Laboratories and small workshops need a tabletop air spring vibration isolation table. It stands between an ordinary stiff desk and a microscope or hardness tester, and keeps the desk's vertical vibration out of the instrument. The desks have neither an air line nor spare mains sockets. The springs are filled with the tyre hand pump that users already own, which reaches 4 bar and has a chuck up to 28 mm across for an ISO 4570 8V1 valve.

The instrument stands on a plain, flat top. One person must be able to lift the table, set it up and level it under an uneven load. Knocks and overfilling must not throw the instrument about. The floating top must lock for transport without extra parts, and the filling points must be covered between fills. The table works indoors in steady rooms. About 200 are needed a year.

| Need | Target or limit |
|---|---|
| Instrument | up to 50 kg, base up to 350 x 450 mm |
| Its centre of gravity | up to 300 mm above the top, 60 mm off the middle |
| Table, closed | within 500 x 650 mm; 70 mm high at the top of its travel |
| Mass | under 20 kg |
| Vertical natural frequency, 50 kg load | under 3 Hz |
| Vertical vibration passed at 40 Hz and above, 50 kg load | at most 3% |
| After a 2 mm push down | within 0.1 mm of rest in 2 s |
| Movement of the top when knocked or overfilled | at most 5 mm in any direction |
| Filled to 4 bar with no instrument | no lasting damage |
| Time between top-ups | at least 5 days |
| Room temperature | 5 to 40 °C |

The designer's answer:

**How soft, and how steady**

A steel top for this instrument, with its stiffening and cover, comes to about 9 kg, so 59 kg floats. I use four springs, each carrying 14.75 kg or 145 N. To stay under 3 Hz, each may be no stiffer than 14.75 x (2π x 3)² = 5.2 N/mm.

Softness works against stability. A 50 kg instrument with its centre 300 mm up tips with 491 N x 0.3 m = 147 N m per radian, and the springs must resist with clearly more. That calls for pistons far apart. They stand 272 mm apart across the table and 360 mm along it.

Three springs would level naturally, but with one in the middle of an end only two resist roll. With a third more area and air each, they give about 175 N m/rad. Four give about 278, at some 3.8 N/mm each in slow tilting, so I keep four.

**A spring that moves for a micrometre**

A piston with a sliding seal is simple, but every newton of friction locks a spring of this stiffness against moves below about 0.2 mm. A rolling diaphragm has no sliding seal. Its fold spans the gap between a 34 mm piston and a 50 mm ring, so the pressure acts on about 42 mm diameter, or 1,385 mm². A centred load needs 145 / 1,385 = 0.105 MPa, about 1.05 bar. With the load 60 mm off the middle in the worst direction, one spring carries about 243 N at 1.75 bar, well within the pump's reach.

Air stiffness is 1.4 x absolute pressure x area² / volume. The chamber under the diaphragm holds about 29 cm³, which alone gives 19 N/mm and nearly 6 Hz. So each spring gets a 145 cm³ tank, 100 mm across and 18.5 mm deep. With both volumes the air gives 3.2 N/mm. The diaphragm adds an estimated 1.5, and the result is about 2.8 Hz. In slow tilting the air stays at room temperature and the factor 1.4 drops out, which leaves about 3.8 N/mm in all.

A 60 mm wide tank would need 51 mm of depth and make the table some 93 mm high. The flat tank keeps it at 60 mm. The chamber sits 18 mm off the tank's centre, towards the table's end, which moves the pistons from 324 to 360 mm apart without a larger body.

Tank and chamber are joined by a stainless capillary with a 1 mm bore, 100 mm long. A short hole damps with the square of the flow, so it does almost nothing for small moves. A long tube stays proportional. Its resistance, 128 x viscosity x length / (π x bore⁴), is 7.3 x 10⁷ Pa s/m³, which gives about 0.18 of critical damping.

At 40 Hz the capillary largely shuts off the tank, and the chamber's air is the spring. A plain 50 mm bore, 10.5 mm deep, would pass 3.1% even before the capillary's air is counted. An undercut 66 mm wide and 6 mm high adds 9 cm³ and brings that figure to 2.2%. A deeper bore would do the same for 4.5 mm more height.

**Air-tight pieces**

The diaphragm is 1 mm chloroprene rubber, compression moulded onto a heat-set polyester ply. At 4 bar the 8 mm fold pulls 0.4 x 8 / 2 = 1.6 N/mm, against 20 N/mm for the fabric. The 3 mm beads at rim and centre are squeezed 20% before metal meets metal, so the screws cannot crush them.

At 800 a year, the bodies are machined from 6061 bar and anodised. Casting would need a tool and would risk porosity in an air vessel. Pistons, retainers and clamp rings are turned from the same alloy. Each tank is closed by a laser-cut steel lid, 3.42 mm thick, on an O-ring squeezed 24%. At 4 bar its stress is about 1.24 x 0.4 x 55² / 3.42² = 128 MPa.

**Three valves for four springs**

Four separately filled springs can fight each other: a diagonal pair can carry the load while the top still looks level. Three circuits set height, pitch and roll. The two left springs share one, and the right springs have one each. A shared pair loses its air stiffness when one end rises and the other falls, so I put it along the table, where the lever is longest. About 341 N m/rad remains in pitch. Sharing across the front would leave only about 195 in roll.

The brass stems take a standard tyre core and the 8V1 chuck. They stand 36 mm apart, with their mouths 7 mm ahead of the top's edge. A 28 mm chuck clears the lowered top by about 0.6 mm, less whatever the buffers give under the instrument. A 0.4 mm throttle behind each valve slows the fall when the user lets air out. Push-in fittings and 4 mm polyurethane tube are bought.

A 6 bar floor pump could bend the ledges that stop the top, and let the instrument be thrown up. So each tank carries a bought M5 relief valve that opens at 2.5 bar, well above the 1.75 bar in use. It sits behind the throttle, which passes at most about 10 litres of free air a minute from such a pump, so a small valve will do. The left pair needs only one, but two keep all four springs alike.

**Folded steel above and below**

The top is 430 x 530 mm, folded from 3.42 mm steel with 39 mm skirts. A 50 kg load in the middle would bend the bare plate about 0.6 mm across the 272 mm between pistons. A 6 mm plate would cut that to about 0.1 mm but bring the table to about 22 kg. Two spot-welded hat sections, 18 mm deep, stiffen it for 1.4 kg.

The base tray is 2.28 mm HC300LA steel, which yields at no less than 300 MPa. Laser cutting and a press brake suit 200 a year, and powder coat protects the outside. The skirts' lower edges halve four diamond openings in the tray's sides when the top is at mid stroke, so levelling needs no gauge.

The front cover hangs on the floating top. Shut, and at floating height, it clears the valve caps by about 3 mm, so it cannot carry vibration across. Friction washers hold it where it is left. It swings down 110° until its end plates meet the top.

**Stops that also lock**

Four studs under the top carry aluminium posts, which pass through rubber buffers in ledges of the tray. A 12.5 mm post through a 6.5 mm buffer leaves 3 mm up and down. A 10 mm post in a 15 mm bore leaves 2.5 mm sideways. For transport the user vents the springs, turns each post over and tightens its nut. The collar then clamps the buffer against the top.

Overfilling loads these ledges most. At 4 bar each piston pushes 554 N, of which about 532 N reaches its stop. Over a 100 mm wide lug with an 18 mm lever that is 111 MPa, with an estimated local peak of 175 MPa. Soft sheet can yield at as little as 140 MPa, hence the tray's stronger steel. I count on the full 4 bar here, in case the relief valves stick.

**Putting it together**

The top and cover are welded, then coated. The tray is coated and gets its standoffs, buffers, feet and valves. Each spring is built and leak tested on the bench, then screwed in from below. Tubes follow. The top, with its cover hung, is lowered onto the pistons, where rings under it find the piston heads. Posts and nuts go on last, from below.

**Check against the brief**

- Instrument: met; 50 kg floats at about 1.05 bar, and the base fits on 430 x 530 mm.
- Centre of gravity: 278 N m/rad in roll and 341 in pitch against 147. This rests on the diaphragm's estimated stiffness; to be tested.
- Size: met, 436 mm over the screw heads, 548 mm deep, 63 mm high at the top of travel, within 500 x 650 x 70 mm.
- Mass: met, 18 kg against 20, which one person can lift.
- Natural frequency: about 2.8 Hz by calculation; to be tested.
- Vibration at 40 Hz: 2.2% undamped. The inertia of the capillary's air brings it to an estimated 2.8%, close to the limit; to be tested.
- Settling: about 0.9 s by calculation; to be tested.
- Movement: 3 mm vertically at the stops, up to 3.9 mm at the sides when the top tilts between them, and 2.5 mm sideways. Both at once make √(3.9² + 2.5²) = 4.6 mm, or 5.7 mm if the 1.7 mm of tolerances shifts the top to one side, so at worst the 5 mm limit is missed. Before release, the sideways gap and the tolerances must shrink from 4.2 to 3.1 mm together, for instance with 11 mm posts and 1.1 mm of tolerances. The buffers' give adds to this, most of all when overfilled; to be tested.
- Filled to 4 bar: the ledges' local peak is 200 MPa by calculation, even with the relief valves stuck shut, and the tray yields at no less than 300 MPa; to be tested. A stop takes most while one right spring is still empty: from the pistons' and stops' distances off the middle, 554 x (3 + 136/165 + 180/250) / 4 - 22 = 607 N. The peak is then 175 x 607 / 532 = 200 MPa. The top's soft steel takes the same forces over the 76 mm between piston and stop, and its stress has still to be worked out.
- Top-ups: to be tested with the relief valves fitted, since their seats may leak.
- Temperature: the materials suit the range, but warming by 10 K lifts the top about 2.6 mm, so it needs levelling again.
- Transport lock and covered valves: met; buffer, turned post, washer and nut take 28.7 mm of the 30 mm stud, and the shut cover hides all three valves.
- Hand pump: the pressure is well within its reach, but a 28 mm chuck may touch the top when the instrument rests on the vented table; to be tested, and firmer buffers fitted if it does.

I accept some weak spots. A 30 kg instrument is isolated less, at an estimated 3.3 Hz and 3.4%. Not so the tolerances, which may take 1.7 mm of the sideways gap: the movement they allow stays open. The diaphragms wear and will need renewing.

One thing I won't take on trust is that the relief valves keep up with a pump. The table can't be released until it has passed with both the hand pump and a 6 bar floor pump.

design.py (build123d, millimetres) builds the pieces and their assembly, and ends with product, the parts list, where each made piece names the folder of its shop programs. Its other words: bodies: what moves as one, the first standing still; joins: how the copies of a body hold; joints: a tree, each at 0 in the pose drawn; after: joints that move first; holds_by: the pair that keeps a setting, or hand, or load; stops: copies that meet at the end of a range; order: each copy with the way it comes from, and how far; show: about six seconds of the product at work; comes_out: pulls right out; bends: pressed aside as the other moves; in_place: wound, tied or threaded where it sits; carries: the load of its use; yearly: how many are made in a year; spec: the ratings, loads, sizes and flows of such a product.

FILE: design.py
"""Tabletop air spring vibration isolation table: 430 x 530 top, 55 kg load, filled by hand pump."""
from math import radians, sqrt, tan

from build123d import *


# Sheet gauges and their inside bend radii
PLATE, PLATE_R = 3.42, 3
SHEET, SHEET_R = 2.28, 2.5
SKIN, SKIN_R = 1.52, 1.2

# Threads: diameter, pitch, tap drill
M4, M5, M10 = (4, 0.7, 3.3), (5, 0.8, 4.2), (10, 1, 9)
V8, V5 = (7.7, 0.794, 6.9), (5.2, 0.706, 4.6)  # ISO 4570 8V1 for pump and cap, 5V1 for the core
M4_CLEAR, M4_TAPPED, M4_DRILLED = 4.5, 8, 10
EDGE = 0.5  # chamfer on turned edges

# Top, at floating height
WIDTH, DEPTH, HEIGHT, SKIRT, SKIRT_R = 430, 530, 60, 39, 1.5
TRAVEL, SWAY = 3, 2.5  # free movement up or down, and sideways
UNDER = HEIGHT - PLATE
SKIRT_X = WIDTH / 2 - PLATE
HAT_L, HAT_W, HAT_CROWN, HAT_H, HAT_Y = 396, 76, 38, 18, 90  # stiffeners, close beside the springs
LOCATOR_D, LOCATOR_BORE = 35, 27  # with the piston's lead-in it finds the head from 2.5 off

# Front cover
NOSE, COVER_DROP, COVER_H, COVER_FACE, COVER_SLOPE = 18, 1.5, 39, 17, 23
COVER_LIP = 8  # folded under
PIVOT_Y, PIVOT_Z, PIVOT_HOLE, COVER_OPEN = -257.5, 36, 5.4, 110
BUSH_BORE, BUSH_L, BUSH_FLANGE, BUSH_T, EAR_HOLE, BUSH_PLAY = 5.1, 2, 12, 2.25, 7.5, 0.3  # the cover turns on bushes
WASHER_T, WAVE_GAP = 1, 0.7  # the lock nuts set the friction
COAT_ROOM = 0.25  # beside each bush, for the powder on skirt and cover end
COVER_X = SKIRT_X - BUSH_T - COAT_ROOM
FRONT, ROOF = -DEPTH / 2 - NOSE - PIVOT_Y, HEIGHT - COVER_DROP - PIVOT_Z  # from the pivot
CHIN = ROOF - COVER_H
CREASE = CHIN + COVER_FACE
BROW = FRONT + (ROOF - CREASE) * tan(radians(COVER_SLOPE))
SHUT = FRONT + NOSE  # the cover shuts against the top's front edge
TAIL = UNDER - PIVOT_Z - PLATE_R + sqrt(PLATE_R**2 - (COVER_X - SKIRT_X + PLATE_R) ** 2)  # meets the top when open
LABEL_L, LABEL_W, LABEL_T, LABEL_R, LABEL_X, LABEL_UP = 86, 20, 0.46, 1.5, 152, 12

# Travel stops, in sight under the top's ends. For shipping, each post is turned over and clamps its buffer to the top
STOP_X, STOP_Y = 165, 250
BUFFER_D, BUFFER_HOLE, BUFFER_BORE, BUFFER_H, BUFFER_LIP = 25, 20, 15, 6.5, 2
STUD_L, COLLAR_D, COLLAR_H, POST_BORE = 30, 25, 2.5, 5.2
POST_RECESS, POST_RECESS_H = 7, 2  # room for the weld stud's flange
POST_D, POST_L = BUFFER_BORE - 2 * SWAY, BUFFER_H + 2 * TRAVEL
BUFFER_Z = UNDER - POST_L / 2

# Base tray; its end walls turn outward into ledges that hold the buffers
FOOT_D, FOOT_H = 60, 5
TRAY_W, TRAY_D, TRAY_H = 412, 464, 45
FLOOR, END_H = FOOT_H + SHEET, BUFFER_Z + SHEET / 2 - FOOT_H
LEDGE_Y, LEDGE_R, LUG_X, LUG_W, LUG_L = 264, 4, 141, 100, 18  # pump head and pivot nuts pass beside the lugs
HEAD_HOLE = 9
MARK_Y, MARK_L = 205, 14  # diamond height marks: the skirt's edge halves them at mid stroke, and meets a tip at each stop

SPRING_X, SPRING_Y, OFFSET = 136, 162, 18  # tanks; each piston stands OFFSET further out
RATED_BAR = 4  # all that the hand pump gives, with the top against its stops and the relief valves stuck
BODY_D, TANK_D, TANK_H, PARTITION = 126, 100, 18.5, 3.5
BOSS_D, BORE, CHAMBER_H = 88, 50, 10.5
UNDERCUT_D, UNDERCUT_H = 66, 6  # widens the chamber, whose air alone cushions fast vibration
SHOULDER = TANK_H + PARTITION
BODY_H = SHOULDER + CHAMBER_H
CORD, GLAND_D, GLAND_W, GLAND_H = 2.5, 110, 3.4, 1.9  # the O-ring is squeezed 24% and fills 76% of its groove
RING_H, RING_R, RING_CBORE, RING_CBORE_H = 8.5, 1.5, 8, 4.5
MEMBRANE, PLY, PINCH, FOLD_H = 1, 0.25, 0.8, 8  # 50 Shore A rubber on a polyester ply; the rim is squeezed to PINCH
BEAD_D, BEAD, GROOVE_W, GROOVE_H = 68, 3, 5.5, 2.4  # beads at rim and centre, each squeezed 20% to a metal stop
PLY_HOLE, PLY_D, PLY_HEM = 14, 65, 1  # the ply's edges turn down into the beads, which anchor and seal them
PISTON_D, PISTON_R, HEAD_D, HEAD_H, HEAD_LEAD, SPIGOT_D = 34, 2, 26, 4, 2, 10
RETAINER_D, RETAINER_T, RETAINER_LIP = 37.5, 3, 1.2
JET_D, JET_BORE, JET_SEAT = 2, 1, 2.1  # the orifice is a capillary 100 long, so that it damps the smallest moves too
JET_DROP, JET_BEND, JET_LEGS, JET_LOOP = 14, 5, (22, 30), 10
BODY_Z = FLOOR + PLATE
SEAT_Z = BODY_Z + BODY_H
PISTON_H = UNDER - SEAT_Z
LID_D, LID_PCD, RING_PCD = 129, 118, 76
LID_SCREWS = PolarLocations(LID_PCD / 2, 4, 22.5).locations
MOUNT_SCREWS = PolarLocations(LID_PCD / 2, 4, -22.5).locations
RING_SCREWS = PolarLocations(RING_PCD / 2, 6).locations

# Fill valves and air lines; the mouths stand ahead of the top's edge
VALVE_PITCH, VALVE_Z, VALVE_HOLE = 36, 39, 10.5
STEM_AF, STEM_HEX, STEM_PANEL, STEM_L = 9 / 16 * IN, 27, 9, 40
RELIEF = 1.5  # width of thread reliefs
CORE_TAPPED, CORE_SEAT, CORE_TAPER, STEM_BORE = 7.8, 9.2, 2.3, 3.9  # ISO 20562 core chamber: 17 degree seat and throat
CORE_TOP, CORE_END, CORE_LIFT = 2.5, 16, 1.5
PORT_TAPPED, PORT_DRILLED, PORT_FLAT = 6, 16, 62
CAP_THREAD = 8
TUBE_D, TUBE_BORE, TUBE_R, TUBE_IN = 4, 2.5, 22, 15
FITTING_L, ELBOW_H, REACH = 16.7, 12, 18.5
THROTTLE_D = 0.4  # behind each valve: a tap on the core's pin lowers a spring by about 1 mm
VENT_X, VENT_L = 35, 14  # relief valve on each tank, between the clamp ring and the top's stiffener
STANDOFF_H, STANDOFF_HOLE, CLIP_T, CLIP_ARM, CLIP_WASHER_T = 10, 7.1, 1.2, 10, 0.8
LINE_Z = FOOT_H + STANDOFF_H + CLIP_T + TUBE_D / 2
LINE_Y = SPRING_Y - PORT_FLAT - ELBOW_H
TUBE_STOP = REACH - TUBE_IN
RAMP_Y, CLIP_Y = (-185, -145), (-125, 0)
WALL_Y = -TRAY_D / 2

# Places. The left springs share one circuit, so that all four resist roll across the narrow side
CORNERS = [(-1, -1), (1, -1), (-1, 1), (1, 1)]
SPRINGS = [Pos(i * SPRING_X, j * SPRING_Y) * Rot(Z=-90 * j) for i, j in CORNERS]  # ports face the middle
PISTONS = [spring * Pos(X=-OFFSET) for spring in SPRINGS]
STOPS = [Pos(i * STOP_X, j * STOP_Y) for i, j in CORNERS]
VALVES = [Pos(i * VALVE_PITCH, WALL_Y, VALVE_Z) * Rot(X=90) for i in (-1, 0, 1)]
CLIPS = [Pos(i * VALVE_PITCH + CLIP_ARM, CLIP_Y[k]) for i, k in ((-1, 0), (0, 0), (1, 0), (0, 1), (-1, 1))]
HINGE = Pos(0, PIVOT_Y, PIVOT_Z)
PIVOTS = [HINGE * Rot(Y=90 * i) for i in (-1, 1)]
FLIP = Rot(X=180)
UP, DOWN = (Align.CENTER, Align.CENTER, Align.MIN), (Align.CENTER, Align.CENTER, Align.MAX)


def channel(width, height, t, r):
    """Section of a folded U that stands on its back."""
    with BuildSketch(mode=Mode.PRIVATE) as section:
        with Locations((0, height)):
            RectangleRounded(width, 2 * height, r + t)
            RectangleRounded(width - 2 * t, 2 * (height - t), r, mode=Mode.SUBTRACT)
            Rectangle(width, height, align=(Align.CENTER, Align.MIN), mode=Mode.SUBTRACT)
    return section.sketch


def hat_section(width, crown, height):
    """Section of a folded hat that stands on its crown."""
    web, rise = (crown - SHEET) / 2, height - SHEET / 2
    with BuildSketch(mode=Mode.PRIVATE) as section:
        with BuildLine():
            FilletPolyline((-width / 2, rise), (-web, rise), (-web, SHEET / 2), (web, SHEET / 2),
                           (web, rise), (width / 2, rise), radius=SHEET_R + SHEET / 2)
        trace(line_width=SHEET)
    return section.sketch


def tapped_hole(thread, tapped, drilled):
    """The room of a blind tapped hole, from z = 0 down."""
    with BuildPart(mode=Mode.PRIVATE) as hole:
        Cylinder(thread[0] / 2, tapped, align=DOWN)
        Cylinder(thread[2] / 2, drilled, align=DOWN)
    return hole.part


def hexagon(flats, height):
    with BuildPart(mode=Mode.PRIVATE) as prism:
        with BuildSketch():
            RegularPolygon(flats / 2, 6, major_radius=False)
        extrude(amount=height)
    return prism.part


def make_top_plate():
    with BuildPart() as top:
        with BuildSketch(Plane.XZ):
            add(channel(WIDTH, SKIRT, PLATE, PLATE_R), rotation=180)
        extrude(amount=DEPTH / 2, both=True)
        fillet(top.edges().filter_by(Axis.X).group_by(Axis.Z)[0], SKIRT_R)
        with BuildSketch(Plane.YZ), Locations((PIVOT_Y, PIVOT_Z - HEIGHT)):
            Circle(PIVOT_HOLE / 2)
        extrude(amount=WIDTH / 2, both=True, mode=Mode.SUBTRACT)
    return top.part


def make_stiffener():
    with BuildPart() as hat:
        with BuildSketch(Plane.YZ):
            add(hat_section(HAT_W, HAT_CROWN, HAT_H))
        extrude(amount=HAT_L / 2, both=True)
    return hat.part


def make_locating_ring():
    return make_washer(LOCATOR_BORE, LOCATOR_D, PLATE)


def cover_outline(inset):
    """The cover's filled section about the pivot, so far inside its outer face."""
    with BuildSketch(mode=Mode.PRIVATE) as outline:
        Polygon((2 * TAIL, CHIN), (2 * TAIL, ROOF), (BROW, ROOF), (FRONT, CREASE), (FRONT, CHIN), align=None)
        fillet(outline.vertices().sort_by(Axis.X)[:3], SKIN_R + SKIN)
        if inset:
            offset(amount=-inset)
    return outline.sketch


def make_front_cover():
    with BuildPart() as cover:
        with BuildSketch(Plane.YZ):
            add(cover_outline(0))
            add(cover_outline(SKIN), mode=Mode.SUBTRACT)
            with Locations((FRONT + COVER_LIP, CHIN), (SHUT, ROOF)):
                Rectangle(DEPTH, COVER_H, align=(Align.MIN, Align.CENTER), mode=Mode.SUBTRACT)
        extrude(amount=COVER_X, both=True)
    return cover.part


def make_cover_end():
    heel, toe = (Vector(y, TAIL).rotate(Axis.Z, -COVER_OPEN) for y in (TAIL, 0))  # this edge meets the top when open
    with BuildPart() as end:
        with BuildSketch():
            add(cover_outline(SKIN))
            Polygon((FRONT, CHIN), heel, toe, (SHUT, TAIL - PLATE), (SHUT, ROOF), (FRONT, ROOF), align=None, mode=Mode.INTERSECT)
            Circle(EAR_HOLE / 2, mode=Mode.SUBTRACT)
        extrude(amount=SHEET)
    return end.part


def make_pivot_bush():
    with BuildPart() as bush:
        Cylinder(BUSH_FLANGE / 2, BUSH_T, align=UP)
        Cylinder((EAR_HOLE - BUSH_PLAY) / 2, BUSH_L, align=DOWN)
        Hole(BUSH_BORE / 2)
    return bush.part


def make_nameplate():
    with BuildPart() as label:
        with BuildSketch():
            RectangleRounded(LABEL_L, LABEL_W, LABEL_R)
        extrude(amount=LABEL_T)
    return label.part


def tray_holes():
    """Holes of the tray's floor, for the spring screws and the lid screws' heads."""
    with BuildSketch(mode=Mode.PRIVATE) as holes:
        for screws, d in ((MOUNT_SCREWS, M4_CLEAR), (LID_SCREWS, HEAD_HOLE)):
            with Locations(SPRINGS), Locations(screws):
                Circle(d / 2)
    return holes.sketch


def ledge_outline(edge):
    """Floor, end walls and ledges from above, with the lugs' ends so far from the middle."""
    with BuildSketch(mode=Mode.PRIVATE) as outline:
        Rectangle(TRAY_W - 2 * (SHEET + SHEET_R), 2 * (edge - LUG_L))
        with GridLocations(2 * LUG_X, 0, 2, 1):
            Rectangle(LUG_W, 2 * edge)
        fillet(outline.vertices(), LEDGE_R)
        with GridLocations(2 * STOP_X, 2 * (edge - LEDGE_Y + STOP_Y), 2, 2):
            Circle(BUFFER_HOLE / 2, mode=Mode.SUBTRACT)
    return outline.sketch


def height_marks():
    with BuildSketch(mode=Mode.PRIVATE) as marks, GridLocations(2 * MARK_Y, 0, 2, 1):
        Polygon((MARK_L / 2, 0), (0, TRAVEL), (-MARK_L / 2, 0), (0, -TRAVEL))
    return marks.sketch


def make_base_tray():
    with BuildPart() as tray:
        with BuildSketch(Plane.YZ):
            add(hat_section(2 * LEDGE_Y, TRAY_D, END_H))
        extrude(amount=TRAY_W / 2, both=True)
        extrude(ledge_outline(LEDGE_Y), END_H, mode=Mode.INTERSECT)
        with BuildSketch(Plane.XZ):
            add(channel(TRAY_W, TRAY_H, SHEET, SHEET_R))
        extrude(amount=TRAY_D / 2 - SHEET - SHEET_R, both=True)
        extrude(tray_holes(), SHEET, mode=Mode.SUBTRACT)
        with Locations(CLIPS):
            Hole(STANDOFF_HOLE / 2)
        with BuildSketch(Plane.XZ), Locations((0, VALVE_Z - FOOT_H)), GridLocations(VALVE_PITCH, 0, 3, 1):
            Circle(VALVE_HOLE / 2)
        extrude(amount=TRAY_D / 2, mode=Mode.SUBTRACT)
        with BuildSketch(Plane.YZ), Locations((0, HEIGHT - SKIRT - FOOT_H)):
            add(height_marks())
        extrude(amount=TRAY_W / 2, both=True, mode=Mode.SUBTRACT)
    return tray.part


def make_foot():
    with BuildPart() as foot:
        Cylinder(FOOT_D / 2, FOOT_H, align=UP)
    return foot.part


def make_stop_post():
    with BuildPart() as post:
        Cylinder(COLLAR_D / 2, COLLAR_H, align=DOWN)
        chamfer(post.edges().sort_by(Axis.Z)[-1], EDGE)
        Cylinder(POST_D / 2, POST_L, align=UP)
        with Locations((0, 0, POST_L)):
            CounterBoreHole(POST_BORE / 2, POST_RECESS / 2, POST_RECESS_H)
    return post.part


def neck(thread):
    """Diameter of a thread's relief, just under its root."""
    return round(thread[0] - 1.4 * thread[1], 1)


def stud(thread, length):
    """An outside thread with its relief at z = 0 and a chamfered tip."""
    with BuildPart(mode=Mode.PRIVATE) as end:
        Cylinder(neck(thread) / 2, RELIEF, align=UP)
        with Locations((0, 0, RELIEF)):
            Cylinder(thread[0] / 2, length - RELIEF, align=UP)
        chamfer(end.edges().sort_by(Axis.Z)[-1], EDGE)
    return end.part


def make_chamber_body():
    with BuildPart() as body:
        Cylinder(BODY_D / 2, SHOULDER, align=UP)
        chamfer(body.edges().sort_by(Axis.Z)[0], EDGE)
        Cylinder(TANK_D / 2, TANK_H, align=UP, mode=Mode.SUBTRACT)  # damping tank
        add(make_washer(GLAND_D - 2 * GLAND_W, GLAND_D, GLAND_H), mode=Mode.SUBTRACT)  # O-ring groove
        with Locations((-OFFSET, 0, BODY_H)):
            Cylinder(BOSS_D / 2, CHAMBER_H, align=DOWN)
            Cylinder(BORE / 2, CHAMBER_H, align=DOWN, mode=Mode.SUBTRACT)  # working chamber
            with Locations((0, 0, -CHAMBER_H)):
                Cylinder(UNDERCUT_D / 2, UNDERCUT_H, align=UP, mode=Mode.SUBTRACT)
            Cylinder(BEAD_D / 2, PINCH, align=DOWN, mode=Mode.SUBTRACT)
            with Locations((0, 0, -GROOVE_H)):
                add(make_washer(BEAD_D - 2 * GROOVE_W, BEAD_D, GROOVE_H), mode=Mode.SUBTRACT)  # bead groove
            with Locations(RING_SCREWS):
                add(tapped_hole(M4, M4_TAPPED, M4_DRILLED), mode=Mode.SUBTRACT)
        Hole(JET_SEAT / 2)
        with Locations((VENT_X, 0, SHOULDER)):  # M5 port of the relief valve, tapped through
            Hole(M5[0] / 2)
        with Locations(LID_SCREWS + MOUNT_SCREWS), Locations(FLIP):
            add(tapped_hole(M4, M4_TAPPED, M4_DRILLED), mode=Mode.SUBTRACT)
        with Locations(Pos(PORT_FLAT, 0, LINE_Z - BODY_Z) * Rot(Y=90)):  # M5 air port on a flat
            Box(BODY_D, BODY_D, PARTITION, align=UP, mode=Mode.SUBTRACT)
            add(tapped_hole(M5, PORT_TAPPED, PORT_DRILLED), mode=Mode.SUBTRACT)
    return body.part


def make_tank_lid():
    with BuildPart() as lid:
        Cylinder(LID_D / 2, PLATE, align=UP)
        with Locations(LID_SCREWS + MOUNT_SCREWS):
            Hole(M4_CLEAR / 2)
    return lid.part


def make_orifice():
    reach, back = JET_BEND + JET_LEGS[0], 2 * JET_LOOP
    with BuildPart() as jet:
        with BuildLine():
            FilletPolyline((0, 0, 0), (0, 0, -JET_DROP), (reach, 0, -JET_DROP), radius=JET_BEND)
            ThreePointArc((reach, 0, -JET_DROP), (reach + JET_LOOP, JET_LOOP, -JET_DROP), (reach, back, -JET_DROP))
            Line((reach, back, -JET_DROP), (reach - JET_LEGS[1], back, -JET_DROP))
        with BuildSketch():
            Circle(JET_D / 2)
            Circle(JET_BORE / 2, mode=Mode.SUBTRACT)
        sweep()
    return jet.part


def fold_section(t, hole, d):
    """Half section of a layer t thick under the diaphragm's dry face."""
    inner, outer, mid = (PISTON_D + t) / 2, (BORE - t) / 2, t / 2
    crown = FOLD_H - (BORE - PISTON_D) / 4
    with BuildSketch(mode=Mode.PRIVATE) as section:
        with BuildLine():
            FilletPolyline((hole / 2, -mid), (inner, -mid), (inner, crown), radius=PISTON_R + mid)
            ThreePointArc((inner, crown), ((inner + outer) / 2, FOLD_H - mid), (outer, crown))  # rolling fold
            FilletPolyline((outer, crown), (outer, -mid), (d / 2, -mid), radius=RING_R + mid)
        trace(line_width=t)
    return section.sketch


def ply_section():
    with BuildSketch(mode=Mode.PRIVATE) as section:
        add(fold_section(PLY, PLY_HOLE, PLY_D))
        with Locations((PLY_HOLE / 2, 0), (PLY_D / 2 - PLY, 0)):
            Rectangle(PLY, PLY_HEM, align=(Align.MIN, Align.MAX))
    return section.sketch


def make_diaphragm_ply():
    """Polyester fabric of 20 N/mm, which takes the fold's pull: 1.6 N/mm at the rated pressure."""
    with BuildPart() as ply:
        with BuildSketch(Plane.XZ):
            add(ply_section())
        revolve()
    return ply.part


def make_diaphragm():
    with BuildPart() as diaphragm:
        with BuildSketch(Plane.XZ):
            add(fold_section(MEMBRANE, SPIGOT_D, BEAD_D))
            with Locations(((SPIGOT_D + BEAD) / 2, -BEAD / 2), ((BEAD_D - BEAD) / 2, -BEAD / 2)):  # sealing beads
                Circle(BEAD / 2)
                Rectangle(BEAD, BEAD / 2, align=(Align.CENTER, Align.MIN))
            add(ply_section(), mode=Mode.SUBTRACT)
        revolve()
    return diaphragm.part


def make_clamp_ring():
    with BuildPart() as ring:
        Cylinder(BOSS_D / 2, RING_H, align=UP)
        chamfer(ring.edges().filter_by(GeomType.CIRCLE), EDGE)
        Hole(BORE / 2)
        fillet(ring.edges(Select.LAST).filter_by(GeomType.CIRCLE), RING_R)
        with Locations((0, 0, RING_H)), Locations(RING_SCREWS):
            CounterBoreHole(M4_CLEAR / 2, RING_CBORE / 2, RING_CBORE_H)
    return ring.part


def make_piston():
    with BuildPart() as piston:
        Cylinder(PISTON_D / 2, PISTON_H - HEAD_H, align=UP)
        fillet(piston.edges().sort_by(Axis.Z)[0], PISTON_R)
        chamfer(piston.edges().sort_by(Axis.Z)[-1], EDGE)
        Cylinder(HEAD_D / 2, PISTON_H, align=UP)
        chamfer(piston.edges().sort_by(Axis.Z)[-1], HEAD_LEAD)
        Cylinder(SPIGOT_D / 2, GROOVE_H, align=DOWN)  # the retainer seats on this
        with Locations(Pos(Z=-GROOVE_H) * FLIP):
            add(tapped_hole(M4, M4_TAPPED, M4_DRILLED), mode=Mode.SUBTRACT)
    return piston.part


def make_retainer():
    with BuildPart() as retainer:
        with BuildSketch(Plane.XZ) as section:
            with Locations((M4_CLEAR / 2, -RETAINER_T)):
                Rectangle((RETAINER_D - M4_CLEAR) / 2, RETAINER_T + RETAINER_LIP, align=Align.MIN)
            fillet(section.vertices().group_by(Axis.X)[-1].sort_by(Axis.Y)[-1], EDGE)
            RectangleRounded(PISTON_D + 2 * MEMBRANE, PISTON_H, PISTON_R + MEMBRANE,
                             align=(Align.CENTER, Align.MIN), mode=Mode.SUBTRACT)  # curved lip
        revolve()
        Cylinder(SPIGOT_D / 2 + GROOVE_W, GROOVE_H - MEMBRANE, align=DOWN, mode=Mode.SUBTRACT)  # seat of the centre bead
    return retainer.part


def make_valve_stem():
    with BuildPart() as stem:
        add(hexagon(STEM_AF, STEM_HEX))
        with Locations(FLIP):
            add(stud(M10, STEM_PANEL))
        with Locations((0, 0, STEM_HEX)):
            add(stud(V8, STEM_L - STEM_HEX))
        Hole(STEM_BORE / 2)
        with Locations((0, 0, STEM_L)):
            add(tapped_hole(V5, CORE_TAPPED, CORE_SEAT), mode=Mode.SUBTRACT)
        with Locations((0, 0, STEM_L - CORE_SEAT)):
            Cone(STEM_BORE / 2, V5[2] / 2, CORE_TAPER, align=DOWN, mode=Mode.SUBTRACT)
        with Locations(Pos(Z=-STEM_PANEL) * FLIP):
            add(tapped_hole(M5, PORT_TAPPED, PORT_DRILLED), mode=Mode.SUBTRACT)
    return stem.part


# Bought parts: outer shapes and passages, with seals unsqueezed and the wave washer flat
def make_valve_core():
    """Tyre valve core, from the stem's mouth down; its spring is inside."""
    with BuildPart() as core:
        with Locations((0, 0, -CORE_TOP)):
            Cylinder(V5[0] / 2, 3, align=DOWN)
            Cylinder(1.7, CORE_END - CORE_TOP, align=DOWN)
            Box(V5[0], 1.6, 2, mode=Mode.SUBTRACT)  # driver slot
        with Locations((0, 0, -CORE_SEAT)):
            Cone(STEM_BORE / 2, V5[2] / 2, CORE_TAPER, align=DOWN)
        Hole(1.2)
    return core.part


def make_core_pin():
    with BuildPart() as pin:
        Cylinder(0.5, CORE_END, align=DOWN)
        Cylinder(1.8, CORE_TOP - CORE_LIFT, align=DOWN)
        with Locations((0, 0, -CORE_END)):  # sealing cup
            Cylinder(1.5, 1, align=DOWN)
    return pin.part


def make_valve_cap():
    with BuildPart() as cap:
        Cylinder(5, CAP_THREAD + 3, align=UP)
        fillet(cap.edges().sort_by(Axis.Z)[-1], 1.5)
        with PolarLocations(5.2, 12):
            Cylinder(0.5, CAP_THREAD, align=UP, mode=Mode.SUBTRACT)
        Cylinder(V8[0] / 2, CAP_THREAD, align=UP, mode=Mode.SUBTRACT)
        Cylinder(V5[0] / 2, CAP_THREAD + 1, align=UP, mode=Mode.SUBTRACT)
    return cap.part


def tube_socket(length, d):
    """Push-in end of a fitting with its release collar, along z."""
    with BuildPart(mode=Mode.PRIVATE) as socket:
        Cylinder(d / 2, length - 2.2, align=UP)
        Cylinder(3, length, align=UP)
        with Locations((0, 0, length)):
            Cylinder(4, 1.1, align=DOWN)
            CounterBoreHole(TUBE_BORE / 2, TUBE_D / 2, TUBE_IN)
    return socket.part


def make_straight_fitting():
    with BuildPart() as fitting:
        add(hexagon(10, 4))
        Hole(TUBE_D / 2)
        add(tube_socket(FITTING_L, 9.8))
        Cylinder(M5[0] / 2, 4, align=DOWN)
        Hole(TUBE_BORE / 2)
        Cylinder(TUBE_BORE / 2, 1, align=DOWN)
        Hole(THROTTLE_D / 2)
    return fitting.part


def make_elbow():
    with BuildPart() as elbow:
        add(hexagon(8, 4))
        Cylinder(M5[0] / 2, 4, align=DOWN)
        with Locations((0, 0, 4)):
            Cylinder(5.25, ELBOW_H + 1.25, align=UP)
        with Locations(Pos(Z=ELBOW_H) * Rot(Y=90)):
            add(tube_socket(REACH, 10.2))
            with Locations((0, 0, REACH)):
                Cylinder(TUBE_D / 2, TUBE_IN, align=DOWN, mode=Mode.SUBTRACT)
                Cylinder(TUBE_BORE / 2, REACH, align=DOWN, mode=Mode.SUBTRACT)
        with Locations((0, 0, ELBOW_H + 2)):
            Cylinder(1.4, 2 * ELBOW_H, align=DOWN, mode=Mode.SUBTRACT)
    return elbow.part


def make_relief_valve():
    """Relief valve, shut: its inlet ends at the seat, short of the outlet."""
    with BuildPart() as valve:
        add(hexagon(8, 4))
        Cylinder(3.5, VENT_L, align=UP)
        Cylinder(M5[0] / 2, 4, align=DOWN)
        Cylinder(1, 4, align=DOWN, mode=Mode.SUBTRACT)
        with Locations((0, 0, VENT_L)):
            Cylinder(1.5, 3, align=DOWN, mode=Mode.SUBTRACT)
    return valve.part


def make_tee():
    arms = [Rot(Y=90), Rot(Y=-90), Rot(X=90)]
    with BuildPart() as tee:
        for arm, d in zip(arms, (10.5, 10.5, 10)):
            with Locations(arm):
                add(tube_socket(REACH, d))
        with Locations(arms), Locations((0, 0, REACH)):
            Cylinder(TUBE_D / 2, TUBE_IN, align=DOWN, mode=Mode.SUBTRACT)
            Cylinder(TUBE_BORE / 2, REACH, align=DOWN, mode=Mode.SUBTRACT)
    return tee.part


def make_tube(route):
    with BuildPart() as tube:
        with BuildLine() as path:
            FilletPolyline(*route, radius=TUBE_R)
        with BuildSketch(Plane(path.line @ 0, z_dir=path.line % 0)):
            Circle(TUBE_D / 2)
            Circle(TUBE_BORE / 2, mode=Mode.SUBTRACT)
        sweep()
    return tube.part


def make_feed_tube(side):
    """From the left valve (side -1) to the tee, from the centre to the rear right spring, from the right to the front right."""
    x, y = side * VALVE_PITCH, -LINE_Y if side else LINE_Y
    ramp = [(x, WALL_Y + STEM_PANEL + FITTING_L - TUBE_IN, VALVE_Z), (x, RAMP_Y[0], VALVE_Z), (x, RAMP_Y[1], LINE_Z)]
    if side < 0:
        return make_tube([*ramp, (x, y - TUBE_STOP, LINE_Z)])
    return make_tube([*ramp, (x, y, LINE_Z), (SPRING_X - TUBE_STOP, y, LINE_Z)])


def make_rear_tube():
    """From the tee to the rear left spring."""
    return make_tube([(-VALVE_PITCH, TUBE_STOP - LINE_Y, LINE_Z), (-VALVE_PITCH, LINE_Y, LINE_Z), (TUBE_STOP - SPRING_X, LINE_Y, LINE_Z)])


def make_branch_tube():
    return make_washer(TUBE_BORE, TUBE_D, SPRING_X - VALVE_PITCH - 2 * TUBE_STOP)


def make_tube_clip():
    with BuildPart() as clip:
        with BuildSketch(Plane.XZ), Locations((-CLIP_ARM, 0)):
            Rectangle(CLIP_ARM + 5, 2 * CLIP_T, align=Align.MIN)
            with Locations((0, TUBE_D / 2 + CLIP_T)):
                Circle(TUBE_D / 2 + CLIP_T)
                Circle(TUBE_D / 2, mode=Mode.SUBTRACT)
        extrude(amount=5, both=True)
        Hole(2.2)
    return clip.part


def make_buffer():
    with BuildPart() as grommet:
        with Locations((0, 0, BUFFER_H / 2 - BUFFER_LIP), (0, 0, -BUFFER_H / 2)):
            Cylinder(BUFFER_D / 2, BUFFER_LIP, align=UP)
        fillet(grommet.edges().filter_by(GeomType.CIRCLE), 0.8)
        Cylinder(BUFFER_HOLE / 2, BUFFER_H)
        Hole(BUFFER_BORE / 2)
    return grommet.part


def make_o_ring():
    with BuildPart() as ring:
        Torus((GLAND_D - CORD) / 2, CORD / 2)
    return ring.part


def make_washer(bore, d, t):
    with BuildPart() as washer:
        Cylinder(d / 2, t, align=UP)
        Hole(bore / 2)
    return washer.part


def make_nut(d, flats, height, insert=0):
    with BuildPart() as nut:
        add(hexagon(flats, height))
        Cylinder(0.45 * flats, height + insert, align=UP)
        Hole(d / 2)
    return nut.part


def make_weld_stud():
    with BuildPart() as weld_stud:
        Cylinder(3.25, 1, align=UP)
        Cylinder(M5[0] / 2, STUD_L, align=UP)
        chamfer(weld_stud.edges().sort_by(Axis.Z)[-1], EDGE)
    return weld_stud.part


def make_button_screw(d, length, key):
    with BuildPart() as screw:
        with BuildSketch(Plane.XZ):
            with BuildLine():
                rim, crown = (0.95 * d, 0.08 * d), (0.38 * d, 0.55 * d)
                Polyline(crown, (0, crown[1]), (0, -length), (d / 2, -length), (d / 2, 0), (rim[0], 0), rim)
                RadiusArc(crown, rim, d)
            make_face()
        revolve()
        with Locations((0, 0, crown[1])):
            add(hexagon(key, -0.4 * d), mode=Mode.SUBTRACT)
    return screw.part


def make_cap_screw():
    with BuildPart() as screw:
        Cylinder(3.5, 4, align=UP)
        Cylinder(M4[0] / 2, 10, align=DOWN)
        with Locations((0, 0, 4)):
            add(hexagon(3, -2.2), mode=Mode.SUBTRACT)
    return screw.part


def at(places, z, piece, pattern=(Location(),)):
    """Copies of a piece at height z over each place."""
    return [place * Pos(Z=z) * spot * piece for place in places for spot in pattern]


if __name__ == "__main__":
    cover_end, elbow = make_cover_end(), make_elbow()
    label = HINGE * Pos(LABEL_X, FRONT, CREASE) * Rot(X=90 - COVER_SLOPE) * Pos(Y=LABEL_UP)
    ports = [Plane((i * SPRING_X, j * (SPRING_Y - PORT_FLAT), LINE_Z), (-i, 0, 0), (0, -j, 0)) for i, j in CORNERS]
    ear_x, nut_z = COVER_X - SHEET, UNDER - POST_L - COLLAR_H - WASHER_T
    clip_z, washer_x = FOOT_H + STANDOFF_H + 2 * CLIP_T, ear_x - 2 * WASHER_T
    assembly = Compound(children=[
        Pos(Z=FOOT_H) * make_base_tray(),  # Base tray-1
        *at(STOPS, BUFFER_Z, make_buffer()),  # Stop buffer
        *at(PISTONS, 0, make_foot()),  # Foot
        *at(SPRINGS, BODY_Z, make_chamber_body()),  # Chamber body
        *at(SPRINGS, BODY_Z + SHOULDER, make_orifice()),  # Orifice
        *at(SPRINGS, BODY_Z + GLAND_H / 2, make_o_ring()),  # O-ring
        *at(SPRINGS, FLOOR, make_tank_lid()),  # Tank lid
        *at(SPRINGS, FLOOR, make_button_screw(4, 10, 2.5), [p * FLIP for p in LID_SCREWS]),  # Lid screw
        *at(SPRINGS, FOOT_H, make_button_screw(4, 12, 2.5), [p * FLIP for p in MOUNT_SCREWS]),  # Mount screw
        *at(PISTONS, SEAT_Z, make_diaphragm()),  # Diaphragm
        *at(PISTONS, SEAT_Z, make_diaphragm_ply()),  # Diaphragm ply
        *at(PISTONS, SEAT_Z, make_piston()),  # Piston
        *at(PISTONS, SEAT_Z - MEMBRANE, make_retainer()),  # Retainer
        *at(PISTONS, SEAT_Z - MEMBRANE - RETAINER_T, make_button_screw(4, 8, 2.5), [FLIP]),  # Piston screw
        *at(PISTONS, SEAT_Z, make_clamp_ring()),  # Clamp ring
        *at(PISTONS, SEAT_Z + RING_H - RING_CBORE_H, make_cap_screw(), RING_SCREWS),  # Ring screw
        *at(VALVES, 0, make_valve_stem()),  # Valve stem
        *at(VALVES, -SHEET, make_nut(10, 16, 5), [FLIP]),  # Valve nut
        *at(VALVES, STEM_L, make_valve_core()),  # Valve core
        *at(VALVES, STEM_L, make_core_pin()),  # Core pin
        *at(VALVES, STEM_L - CAP_THREAD, make_valve_cap()),  # Valve cap
        *at(VALVES, -STEM_PANEL, make_straight_fitting(), [FLIP]),  # Straight fitting
        *[port.location * elbow for port in ports],  # Elbow
        *at(SPRINGS, BODY_Z + SHOULDER, make_relief_valve(), [Pos(X=VENT_X)]),  # Relief valve
        Pos(-VALVE_PITCH, -LINE_Y, LINE_Z) * Rot(Z=-90) * make_tee(),  # Tee-1
        Location() * make_feed_tube(-1),  # Left tube-1
        Location() * make_feed_tube(0),  # Centre tube-1
        Location() * make_feed_tube(1),  # Right tube-1
        Location() * make_rear_tube(),  # Rear tube-1
        Pos(-VALVE_PITCH - TUBE_STOP, -LINE_Y, LINE_Z) * Rot(Y=-90) * make_branch_tube(),  # Branch tube-1
        *at(CLIPS, FOOT_H, make_washer(M4[0], STANDOFF_HOLE, STANDOFF_H)),  # Standoff
        *at(CLIPS, FOOT_H + STANDOFF_H, make_tube_clip()),  # Tube clip
        *at(CLIPS, clip_z, make_washer(4.3, 9, CLIP_WASHER_T)),  # Clip washer
        *at(CLIPS, clip_z + CLIP_WASHER_T, make_button_screw(4, 8, 2.5)),  # Clip screw
        Pos(Z=HEIGHT) * make_top_plate(),  # Top plate-1
        *at([Pos(Y=-HAT_Y), Pos(Y=HAT_Y)], UNDER - HAT_H, make_stiffener()),  # Stiffener
        *at(PISTONS, UNDER - PLATE, make_locating_ring()),  # Locating ring
        *at(STOPS, UNDER, make_weld_stud(), [FLIP]),  # Stop stud
        *at(STOPS, UNDER - POST_L, make_stop_post()),  # Stop post
        *at(STOPS, nut_z, make_washer(5.3, 10, WASHER_T)),  # Stop washer
        *at(STOPS, nut_z, make_nut(5, 8, 4.7, 1.5), [FLIP]),  # Stop nut
        HINGE * make_front_cover(),  # Front cover-1
        *[HINGE * Plane.YZ.offset(x).location * cover_end for x in (-COVER_X, ear_x)],  # Cover end
        label * make_nameplate(),  # Nameplate-1
        *at(PIVOTS, WIDTH / 2, make_button_screw(5, 20, 3)),  # Pivot screw
        *at(PIVOTS, COVER_X, make_pivot_bush()),  # Pivot bush
        *at(PIVOTS, ear_x - WASHER_T, make_washer(5.3, 10, WASHER_T)),  # Friction washer
        *at(PIVOTS, washer_x, make_washer(5.3, 10, WASHER_T)),  # Pivot washer
        *at(PIVOTS, washer_x - 0.6, make_washer(5.3, 10, 0.5)),  # Wave washer
        *at(PIVOTS, washer_x - WAVE_GAP, make_nut(5, 8, 4.7, 1.5), [FLIP]),  # Pivot nut
    ])


def copies(name, count, group=1):
    return [f"{name}-{(group - 1) * count + k + 1}" for k in range(count)]


def made(folder, material, finish, **more):
    return {"folder": folder, "material": material, "finish": finish, **more}


def unit(name, material, finish, grams, **more):
    return {"bought": name, "material": material, "finish": finish, "grams": grams, **more}


def screwed(male, thread, z0, z1):
    return {"male": male, "d": thread[0], "pitch": thread[1], "from": [0, 0, z0], "to": [0, 0, z1]}


def put(names, way, travel=30):
    return {"put": [names] if isinstance(names, str) else names, "from": way, "travel": travel}


ABOVE, BELOW, AHEAD, BEHIND, LEFT, RIGHT = [0, 0, 1], [0, 0, -1], [0, -1, 0], [0, 1, 0], [-1, 0, 0], [1, 0, 0]
STEEL, ALLOY, BRASS = "steel DC01", "aluminium 6061-T6", "brass C360"
PALE, BLACK = "#f6e6ec paint", "#0b0c10 paint"
CORE = "tyre valve core ISO 4570 5V1 with return spring, 14 bar"
TUBE = unit("polyurethane air tube 4 x 2.5, 8 bar", "TPU", "blue plastic", 2.2, tube=TUBE_D, flexible=True)
FEEDS = ["Left tube-1", "Centre tube-1", "Right tube-1"]
FOUR, THREE = (1, 2, 3, 4), (1, 2, 3)
CAP_OFF = 12 * 360
MOUTHS = [list((valve * Pos(Z=STEM_L)).position) for valve in VALVES]


def spring_steps(n):
    """One air spring, built and leak tested on the bench."""
    return {"group": f"spring {n}", "steps": [
        {"put": [f"Chamber body-{n}"]},
        put(f"Elbow-{n}", BEHIND if n < 3 else AHEAD),  # before the lid, whose rim would be in the spanner's way
        put(f"Relief valve-{n}", ABOVE),
        *[put(f"{name}-{n}", BELOW) for name in ("Orifice", "O-ring", "Tank lid")],
        put(copies("Lid screw", 4, n), BELOW),
        {"group": f"piston {n}", "steps": [
            {"put": [f"Diaphragm ply-{n}"]}, put(f"Diaphragm-{n}", BELOW), put(f"Piston-{n}", ABOVE),
            put(f"Retainer-{n}", BELOW), put(f"Piston screw-{n}", BELOW)]},
        put(f"@piston {n}", ABOVE), put(f"Clamp ring-{n}", ABOVE), put(copies("Ring screw", 6, n), ABOVE)]}


product = {
    "name": "Tabletop air spring vibration isolation table",
    "yearly": 200,
    "pieces": {
        "Top plate": made("top_plate", STEEL, PALE),
        "Stiffener": made("stiffener", STEEL, PALE),
        "Locating ring": made("locating_ring", STEEL, PALE),
        "Stop post": made("stop_post", ALLOY, "aluminium"),
        "Front cover": made("front_cover", STEEL, BLACK),
        "Cover end": made("cover_end", STEEL, BLACK),
        "Pivot bush": made("pivot_bush", "acetal (POM)", "black plastic"),
        "Nameplate": made("nameplate", "aluminium 5052-H32", "#e8eff9 paint"),
        "Base tray": made("base_tray", "steel HC300LA", PALE),  # yields at 300 MPa or more, for the ledges
        "Foot": made("foot", "rubber CR", "black rubber"),
        "Chamber body": made("chamber_body", ALLOY, "aluminium"),
        "Tank lid": made("tank_lid", STEEL, "zinc steel"),
        "Orifice": made("orifice", "stainless steel 304", "stainless steel"),
        "Diaphragm": made("diaphragm", "rubber CR", "black rubber"),
        "Diaphragm ply": made("diaphragm_ply", "fabric", "black fabric"),
        "Clamp ring": made("clamp_ring", ALLOY, "aluminium"),
        "Piston": made("piston", ALLOY, "aluminium"),
        "Retainer": made("retainer", ALLOY, "aluminium"),
        "Valve stem": made("valve_stem", BRASS, "brass"),
        "Valve core": unit(CORE, "brass", "nickel", 0.7, threads=[screwed(True, V5, -CORE_TOP, -CORE_TOP - 3)]),
        "Core pin": unit(CORE, "brass", "nickel", 0.2),
        "Valve cap": unit("tyre valve cap ISO 4570 8V1", "PP", "grey plastic", 0.4, threads=[screwed(False, V8, 0, CAP_THREAD)]),
        "Straight fitting": unit("push-in pneumatic fitting M5, 4 mm tube, straight, with 0.4 fixed orifice, 10 bar", "brass", "nickel", 7.7,
                                 threads=[screwed(True, M5, 0, -4)]),
        "Elbow": unit("push-in elbow M5, 4 mm tube, swivelling, 10 bar", "brass", "nickel", 5.2, threads=[screwed(True, M5, 0, -4)]),
        "Tee": unit("push-in union tee, 4 mm tube, 10 bar", "pbt", "black plastic", 5),
        "Relief valve": unit("relief valve M5, soft seat, opens at 250 kPa, passes 10 L/min, body 10 bar", "brass", "nickel", 4.5,
                             threads=[screwed(True, M5, 0, -4)]),
        "Left tube": {**TUBE, "grams": 1.2}, "Centre tube": {**TUBE, "grams": 4}, "Right tube": TUBE,
        "Rear tube": {**TUBE, "grams": 2.4}, "Branch tube": {**TUBE, "grams": 0.9},
        "Tube clip": unit("nylon P-clip 4 mm, 10 wide, M4, black", "pa6", "black plastic", 0.55, flexible=True),
        "Stop buffer": unit("rubber grommet for a 20 mm hole, 20 x 15, 2.5 mm panel", "rubber", "black rubber", 2, flexible=True),
        "Stop stud": unit("weld stud M5 x 30, ISO 13918 PT, steel 4.8, copper plated", "mild steel S235", "copper plated steel", 3.85,
                          threads=[screwed(True, M5, 2, STUD_L)]),
        "Pivot screw": {"bought": "ISO7380 M5x20", "finish": "nickel"},
        "Piston screw": {"bought": "ISO7380 M4x8", "material": "stainless steel 304"},  # in damp air; with thread locker
        "O-ring": {"bought": "ORING 105x2.5", "material": "rubber NBR"},
        **{name: {"bought": size} for name, size in {
            "Lid screw": "ISO7380 M4x10", "Mount screw": "ISO7380 M4x12",
            "Ring screw": "ISO4762 M4x10", "Clip screw": "ISO7380 M4x8", "Clip washer": "ISO7089 M4", "Pivot washer": "ISO7089 M5",
            "Valve nut": "ISO4035 M10x1",  # with this fine pitch it is sold as ISO 8675
            "Stop washer": "ISO7089 M5", "Stop nut": "ISO7040 M5",  # 3 N m; for shipping, one turn past touching
            "Pivot nut": "ISO7040 M5", "Standoff": "STANDOFF M4x10", "Wave washer": "DIN137 M5", "Friction washer": "NYLON M5"}.items()},
    },
    "bodies": {
        "base": ["Base tray-1"],
        "top": ["Top plate-1",
                *[c for name in ("Stiffener", "Pivot screw", "Pivot bush", "Friction washer", "Pivot washer", "Wave washer",
                                 "Pivot nut") for c in copies(name, 2)],
                *[c for name in ("Locating ring", "Stop stud", "Stop post", "Stop washer", "Stop nut", "Piston", "Retainer",
                                 "Piston screw") for c in copies(name, 4)]],
        "cover": ["Front cover-1", *copies("Cover end", 2), "Nameplate-1"],
        **{f"cap {n}": [f"Valve cap-{n}"] for n in THREE},
        **{f"pin {n}": [f"Core pin-{n}"] for n in THREE},
    },
    "joins": [
        *[[c, "Top plate-1", "weld"] for c in copies("Stiffener", 2)],  # spot welds
        *[[c, "Top plate-1", "weld"] for c in copies("Stop stud", 4)],  # stud welded through a template
        *[[c, "Top plate-1", "weld"] for c in copies("Locating ring", 4)],  # TIG tacks, on the same template
        *[[c, "Front cover-1", "weld"] for c in copies("Cover end", 2)],  # TIG, dressed flush
        # standoffs are self-clinching, in masked holes: no interference, the sheet flows into their undercuts
        *[[c, "Base tray-1", "press"] for c in copies("Standoff", len(CLIPS))],
        *[[f"Diaphragm-{n}", f"Diaphragm ply-{n}", "overmould"] for n in FOUR],
        *[[f"Orifice-{n}", f"Chamber body-{n}", "glue"] for n in FOUR],  # epoxy
        *[[c, "Base tray-1", "glue"] for c in copies("Foot", 4)],
        ["Nameplate-1", "Front cover-1", "glue"],
        *[["Top plate-1", c, "rests"] for c in copies("Piston", 4)],
        # a tube is no press fit: the teeth of the fitting's collet grip it, and its collar lets it go
        *[[tube, grip, "clamp" if "clip" in grip else "press"] for tube, grips in {
            FEEDS[0]: ["Straight fitting-1", "Tube clip-1", "Tee-1"],
            FEEDS[1]: ["Straight fitting-2", "Tube clip-2", "Tube clip-4", "Elbow-4"],
            FEEDS[2]: ["Straight fitting-3", "Tube clip-3", "Elbow-2"],
            "Branch tube-1": ["Tee-1", "Elbow-1"], "Rear tube-1": ["Tee-1", "Tube clip-5", "Elbow-3"]}.items() for grip in grips],
    ],
    "joints": [
        # the top has no guide: it also tilts, and sways by SWAY, on the diaphragms that centre it
        {"name": "float", "type": "slide", "on": "base", "moves": "top", "at": [SPRING_X, SPRING_Y, SEAT_Z], "axis": ABOVE,
         "range": [-TRAVEL, TRAVEL], "holds_by": "load"},
        {"name": "cover", "type": "hinge", "on": "top", "moves": "cover", "at": [0, PIVOT_Y, PIVOT_Z], "axis": RIGHT,
         "range": [0, COVER_OPEN], "holds_by": ["Friction washer-1", "Cover end-1"]},  # both washers and bushes rub
        *[{"name": f"cap {n}", "type": "screw", "on": "base", "moves": f"cap {n}", "at": mouth, "axis": AHEAD, "pitch": V8[1],
           "range": [0, CAP_OFF], "comes_out": True, "after": {"cover": COVER_OPEN}} for n, mouth in zip(THREE, MOUTHS)],
        *[{"name": f"valve {n}", "type": "slide", "on": "base", "moves": f"pin {n}", "at": mouth, "axis": BEHIND,
           "range": [0, CORE_LIFT], "after": {"cover": COVER_OPEN, f"cap {n}": CAP_OFF}} for n, mouth in zip(THREE, MOUTHS)],
    ],
    "stops": [  # all four buffers and both cover ends meet together: one of each is named
        {"joint": "float", "at": -TRAVEL, "between": ["Top plate-1", "Stop buffer-1"]},
        {"joint": "float", "at": TRAVEL, "between": ["Stop post-1", "Stop buffer-1"]},
        {"joint": "cover", "at": 0, "between": ["Front cover-1", "Top plate-1"]},
        {"joint": "cover", "at": COVER_OPEN, "between": ["Cover end-1", "Top plate-1"]},
        *[{"joint": f"valve {n}", "at": end, "between": [f"Core pin-{n}", f"Valve core-{n}"]} for n in THREE for end in (0, CORE_LIFT)],
    ],
    # each diaphragm is clamped at rim and centre, and its fold rolls between them
    "bends": [[f"{layer}-{n}", f"{name}-{n}"] for n in FOUR for layer in ("Diaphragm", "Diaphragm ply") for name in ("Piston", "Retainer")],
    "order": [  # top and cover are powder coated once welded, the tray once drilled, before anything else goes on
        {"put": ["Base tray-1"]},
        put(copies("Standoff", len(CLIPS)), BELOW), put(copies("Stop buffer", 4), ABOVE), put(copies("Foot", 4), BELOW),
        put(copies("Valve stem", 3), AHEAD, 50), put(copies("Valve nut", 3), BEHIND), put(copies("Straight fitting", 3), BEHIND),
        *[put([f"Valve core-{n}", f"Core pin-{n}"], AHEAD) for n in THREE],
        *[step for n in FOUR for step in (spring_steps(n), put(f"@spring {n}", ABOVE, 60))],
        put(copies("Mount screw", 16), BELOW),
        # the tubes are bowed and their ends pushed into the fittings
        {"put": ["Branch tube-1"], "in_place": "threaded"}, put("Tee-1", RIGHT),
        {"put": ["Rear tube-1", *FEEDS], "in_place": "threaded"},
        *[put(copies(name, len(CLIPS)), ABOVE) for name in ("Tube clip", "Clip washer", "Clip screw")], put(copies("Valve cap", 3), AHEAD),
        {"group": "top", "steps": [
            {"put": ["Top plate-1"]},
            put(copies("Stiffener", 2), BELOW, 60), put(copies("Stop stud", 4), BELOW, 60), put(copies("Locating ring", 4), BELOW, 60),
            {"group": "cover", "steps": [
                {"put": ["Front cover-1"]}, put("Cover end-1", LEFT), put("Cover end-2", RIGHT), put("Nameplate-1", AHEAD),
                put("Pivot bush-1", LEFT), put("Pivot bush-2", RIGHT)]},
            put("@cover", AHEAD, 60),
            *[step for n, outside, inside in ((1, LEFT, RIGHT), (2, RIGHT, LEFT)) for step in (
                put(f"Pivot screw-{n}", outside),
                *[put(f"{name}-{n}", inside) for name in ("Friction washer", "Pivot washer", "Wave washer", "Pivot nut")])]]},
        put("@top", ABOVE, 60), *[put(copies(name, 4), BELOW, 60) for name in ("Stop post", "Stop washer", "Stop nut")],
    ],
    "show": [
        {"move": {"cover": COVER_OPEN}, "seconds": 0.8},
        {"move": {f"cap {n}": CAP_OFF for n in THREE}, "seconds": 0.8},
        {"move": {"float": -TRAVEL, **{f"valve {n}": CORE_LIFT for n in THREE}}, "seconds": 0.7},
        {"move": {"float": TRAVEL}, "seconds": 1.2},
        {"move": {"float": 0, **{f"valve {n}": 0 for n in THREE}}, "seconds": 0.5},
        *[{"move": {"float": z}, "seconds": 0.2} for z in (-2.5, 0.6, -0.2, 0)],
        {"move": {f"cap {n}": 0 for n in THREE}, "seconds": 0.7},
        {"move": {"cover": 0}, "seconds": 0.8},
    ],
    "carries": [{"on": ["Top plate-1"], "newtons": 540}],  # floats with its centre up to 350 high and 75 off the middle
    "spec": {
        "size": [WIDTH, DEPTH + NOSE, HEIGHT],  # without the pivot screws' heads, 2.75 a side
        "grams": 18000,
        "bar": RATED_BAR, "range_c": [5, 40], "meets": ["air"],
        "wetted": [*[c for name in ("Chamber body", "Tank lid", "O-ring", "Orifice", "Diaphragm", "Retainer", "Piston screw", "Elbow", "Relief valve")
                     for c in copies(name, 4)],
                   *[c for name in ("Valve stem", "Valve core", "Core pin", "Straight fitting") for c in copies(name, 3)],
                   *FEEDS, "Branch tube-1", "Rear tube-1", "Tee-1"],
        "mates": [[f"Valve stem-{n}", "8V1 tyre valve", mouth, AHEAD] for n, mouth in zip(THREE, MOUTHS)],
        "loads": [{"in": c, "bar": RATED_BAR} for c in copies("Chamber body", 4) + copies("Tank lid", 4)],
        "flows": [{"of": "air", "bar": RATED_BAR, "bore": THROTTLE_D,
                   "in": list((VALVES[n - 1] * Pos(2, 0, STEM_L - 1.5)).position),
                   "out": list((spring * Pos(SPIGOT_D, 0, SEAT_Z - CHAMBER_H + 2)).position),
                   "open": {f"valve {n}": CORE_LIFT}, "shut": {f"valve {n}": 0}} for n, spring in zip((1, 3, 1, 2), PISTONS)],
    },
}
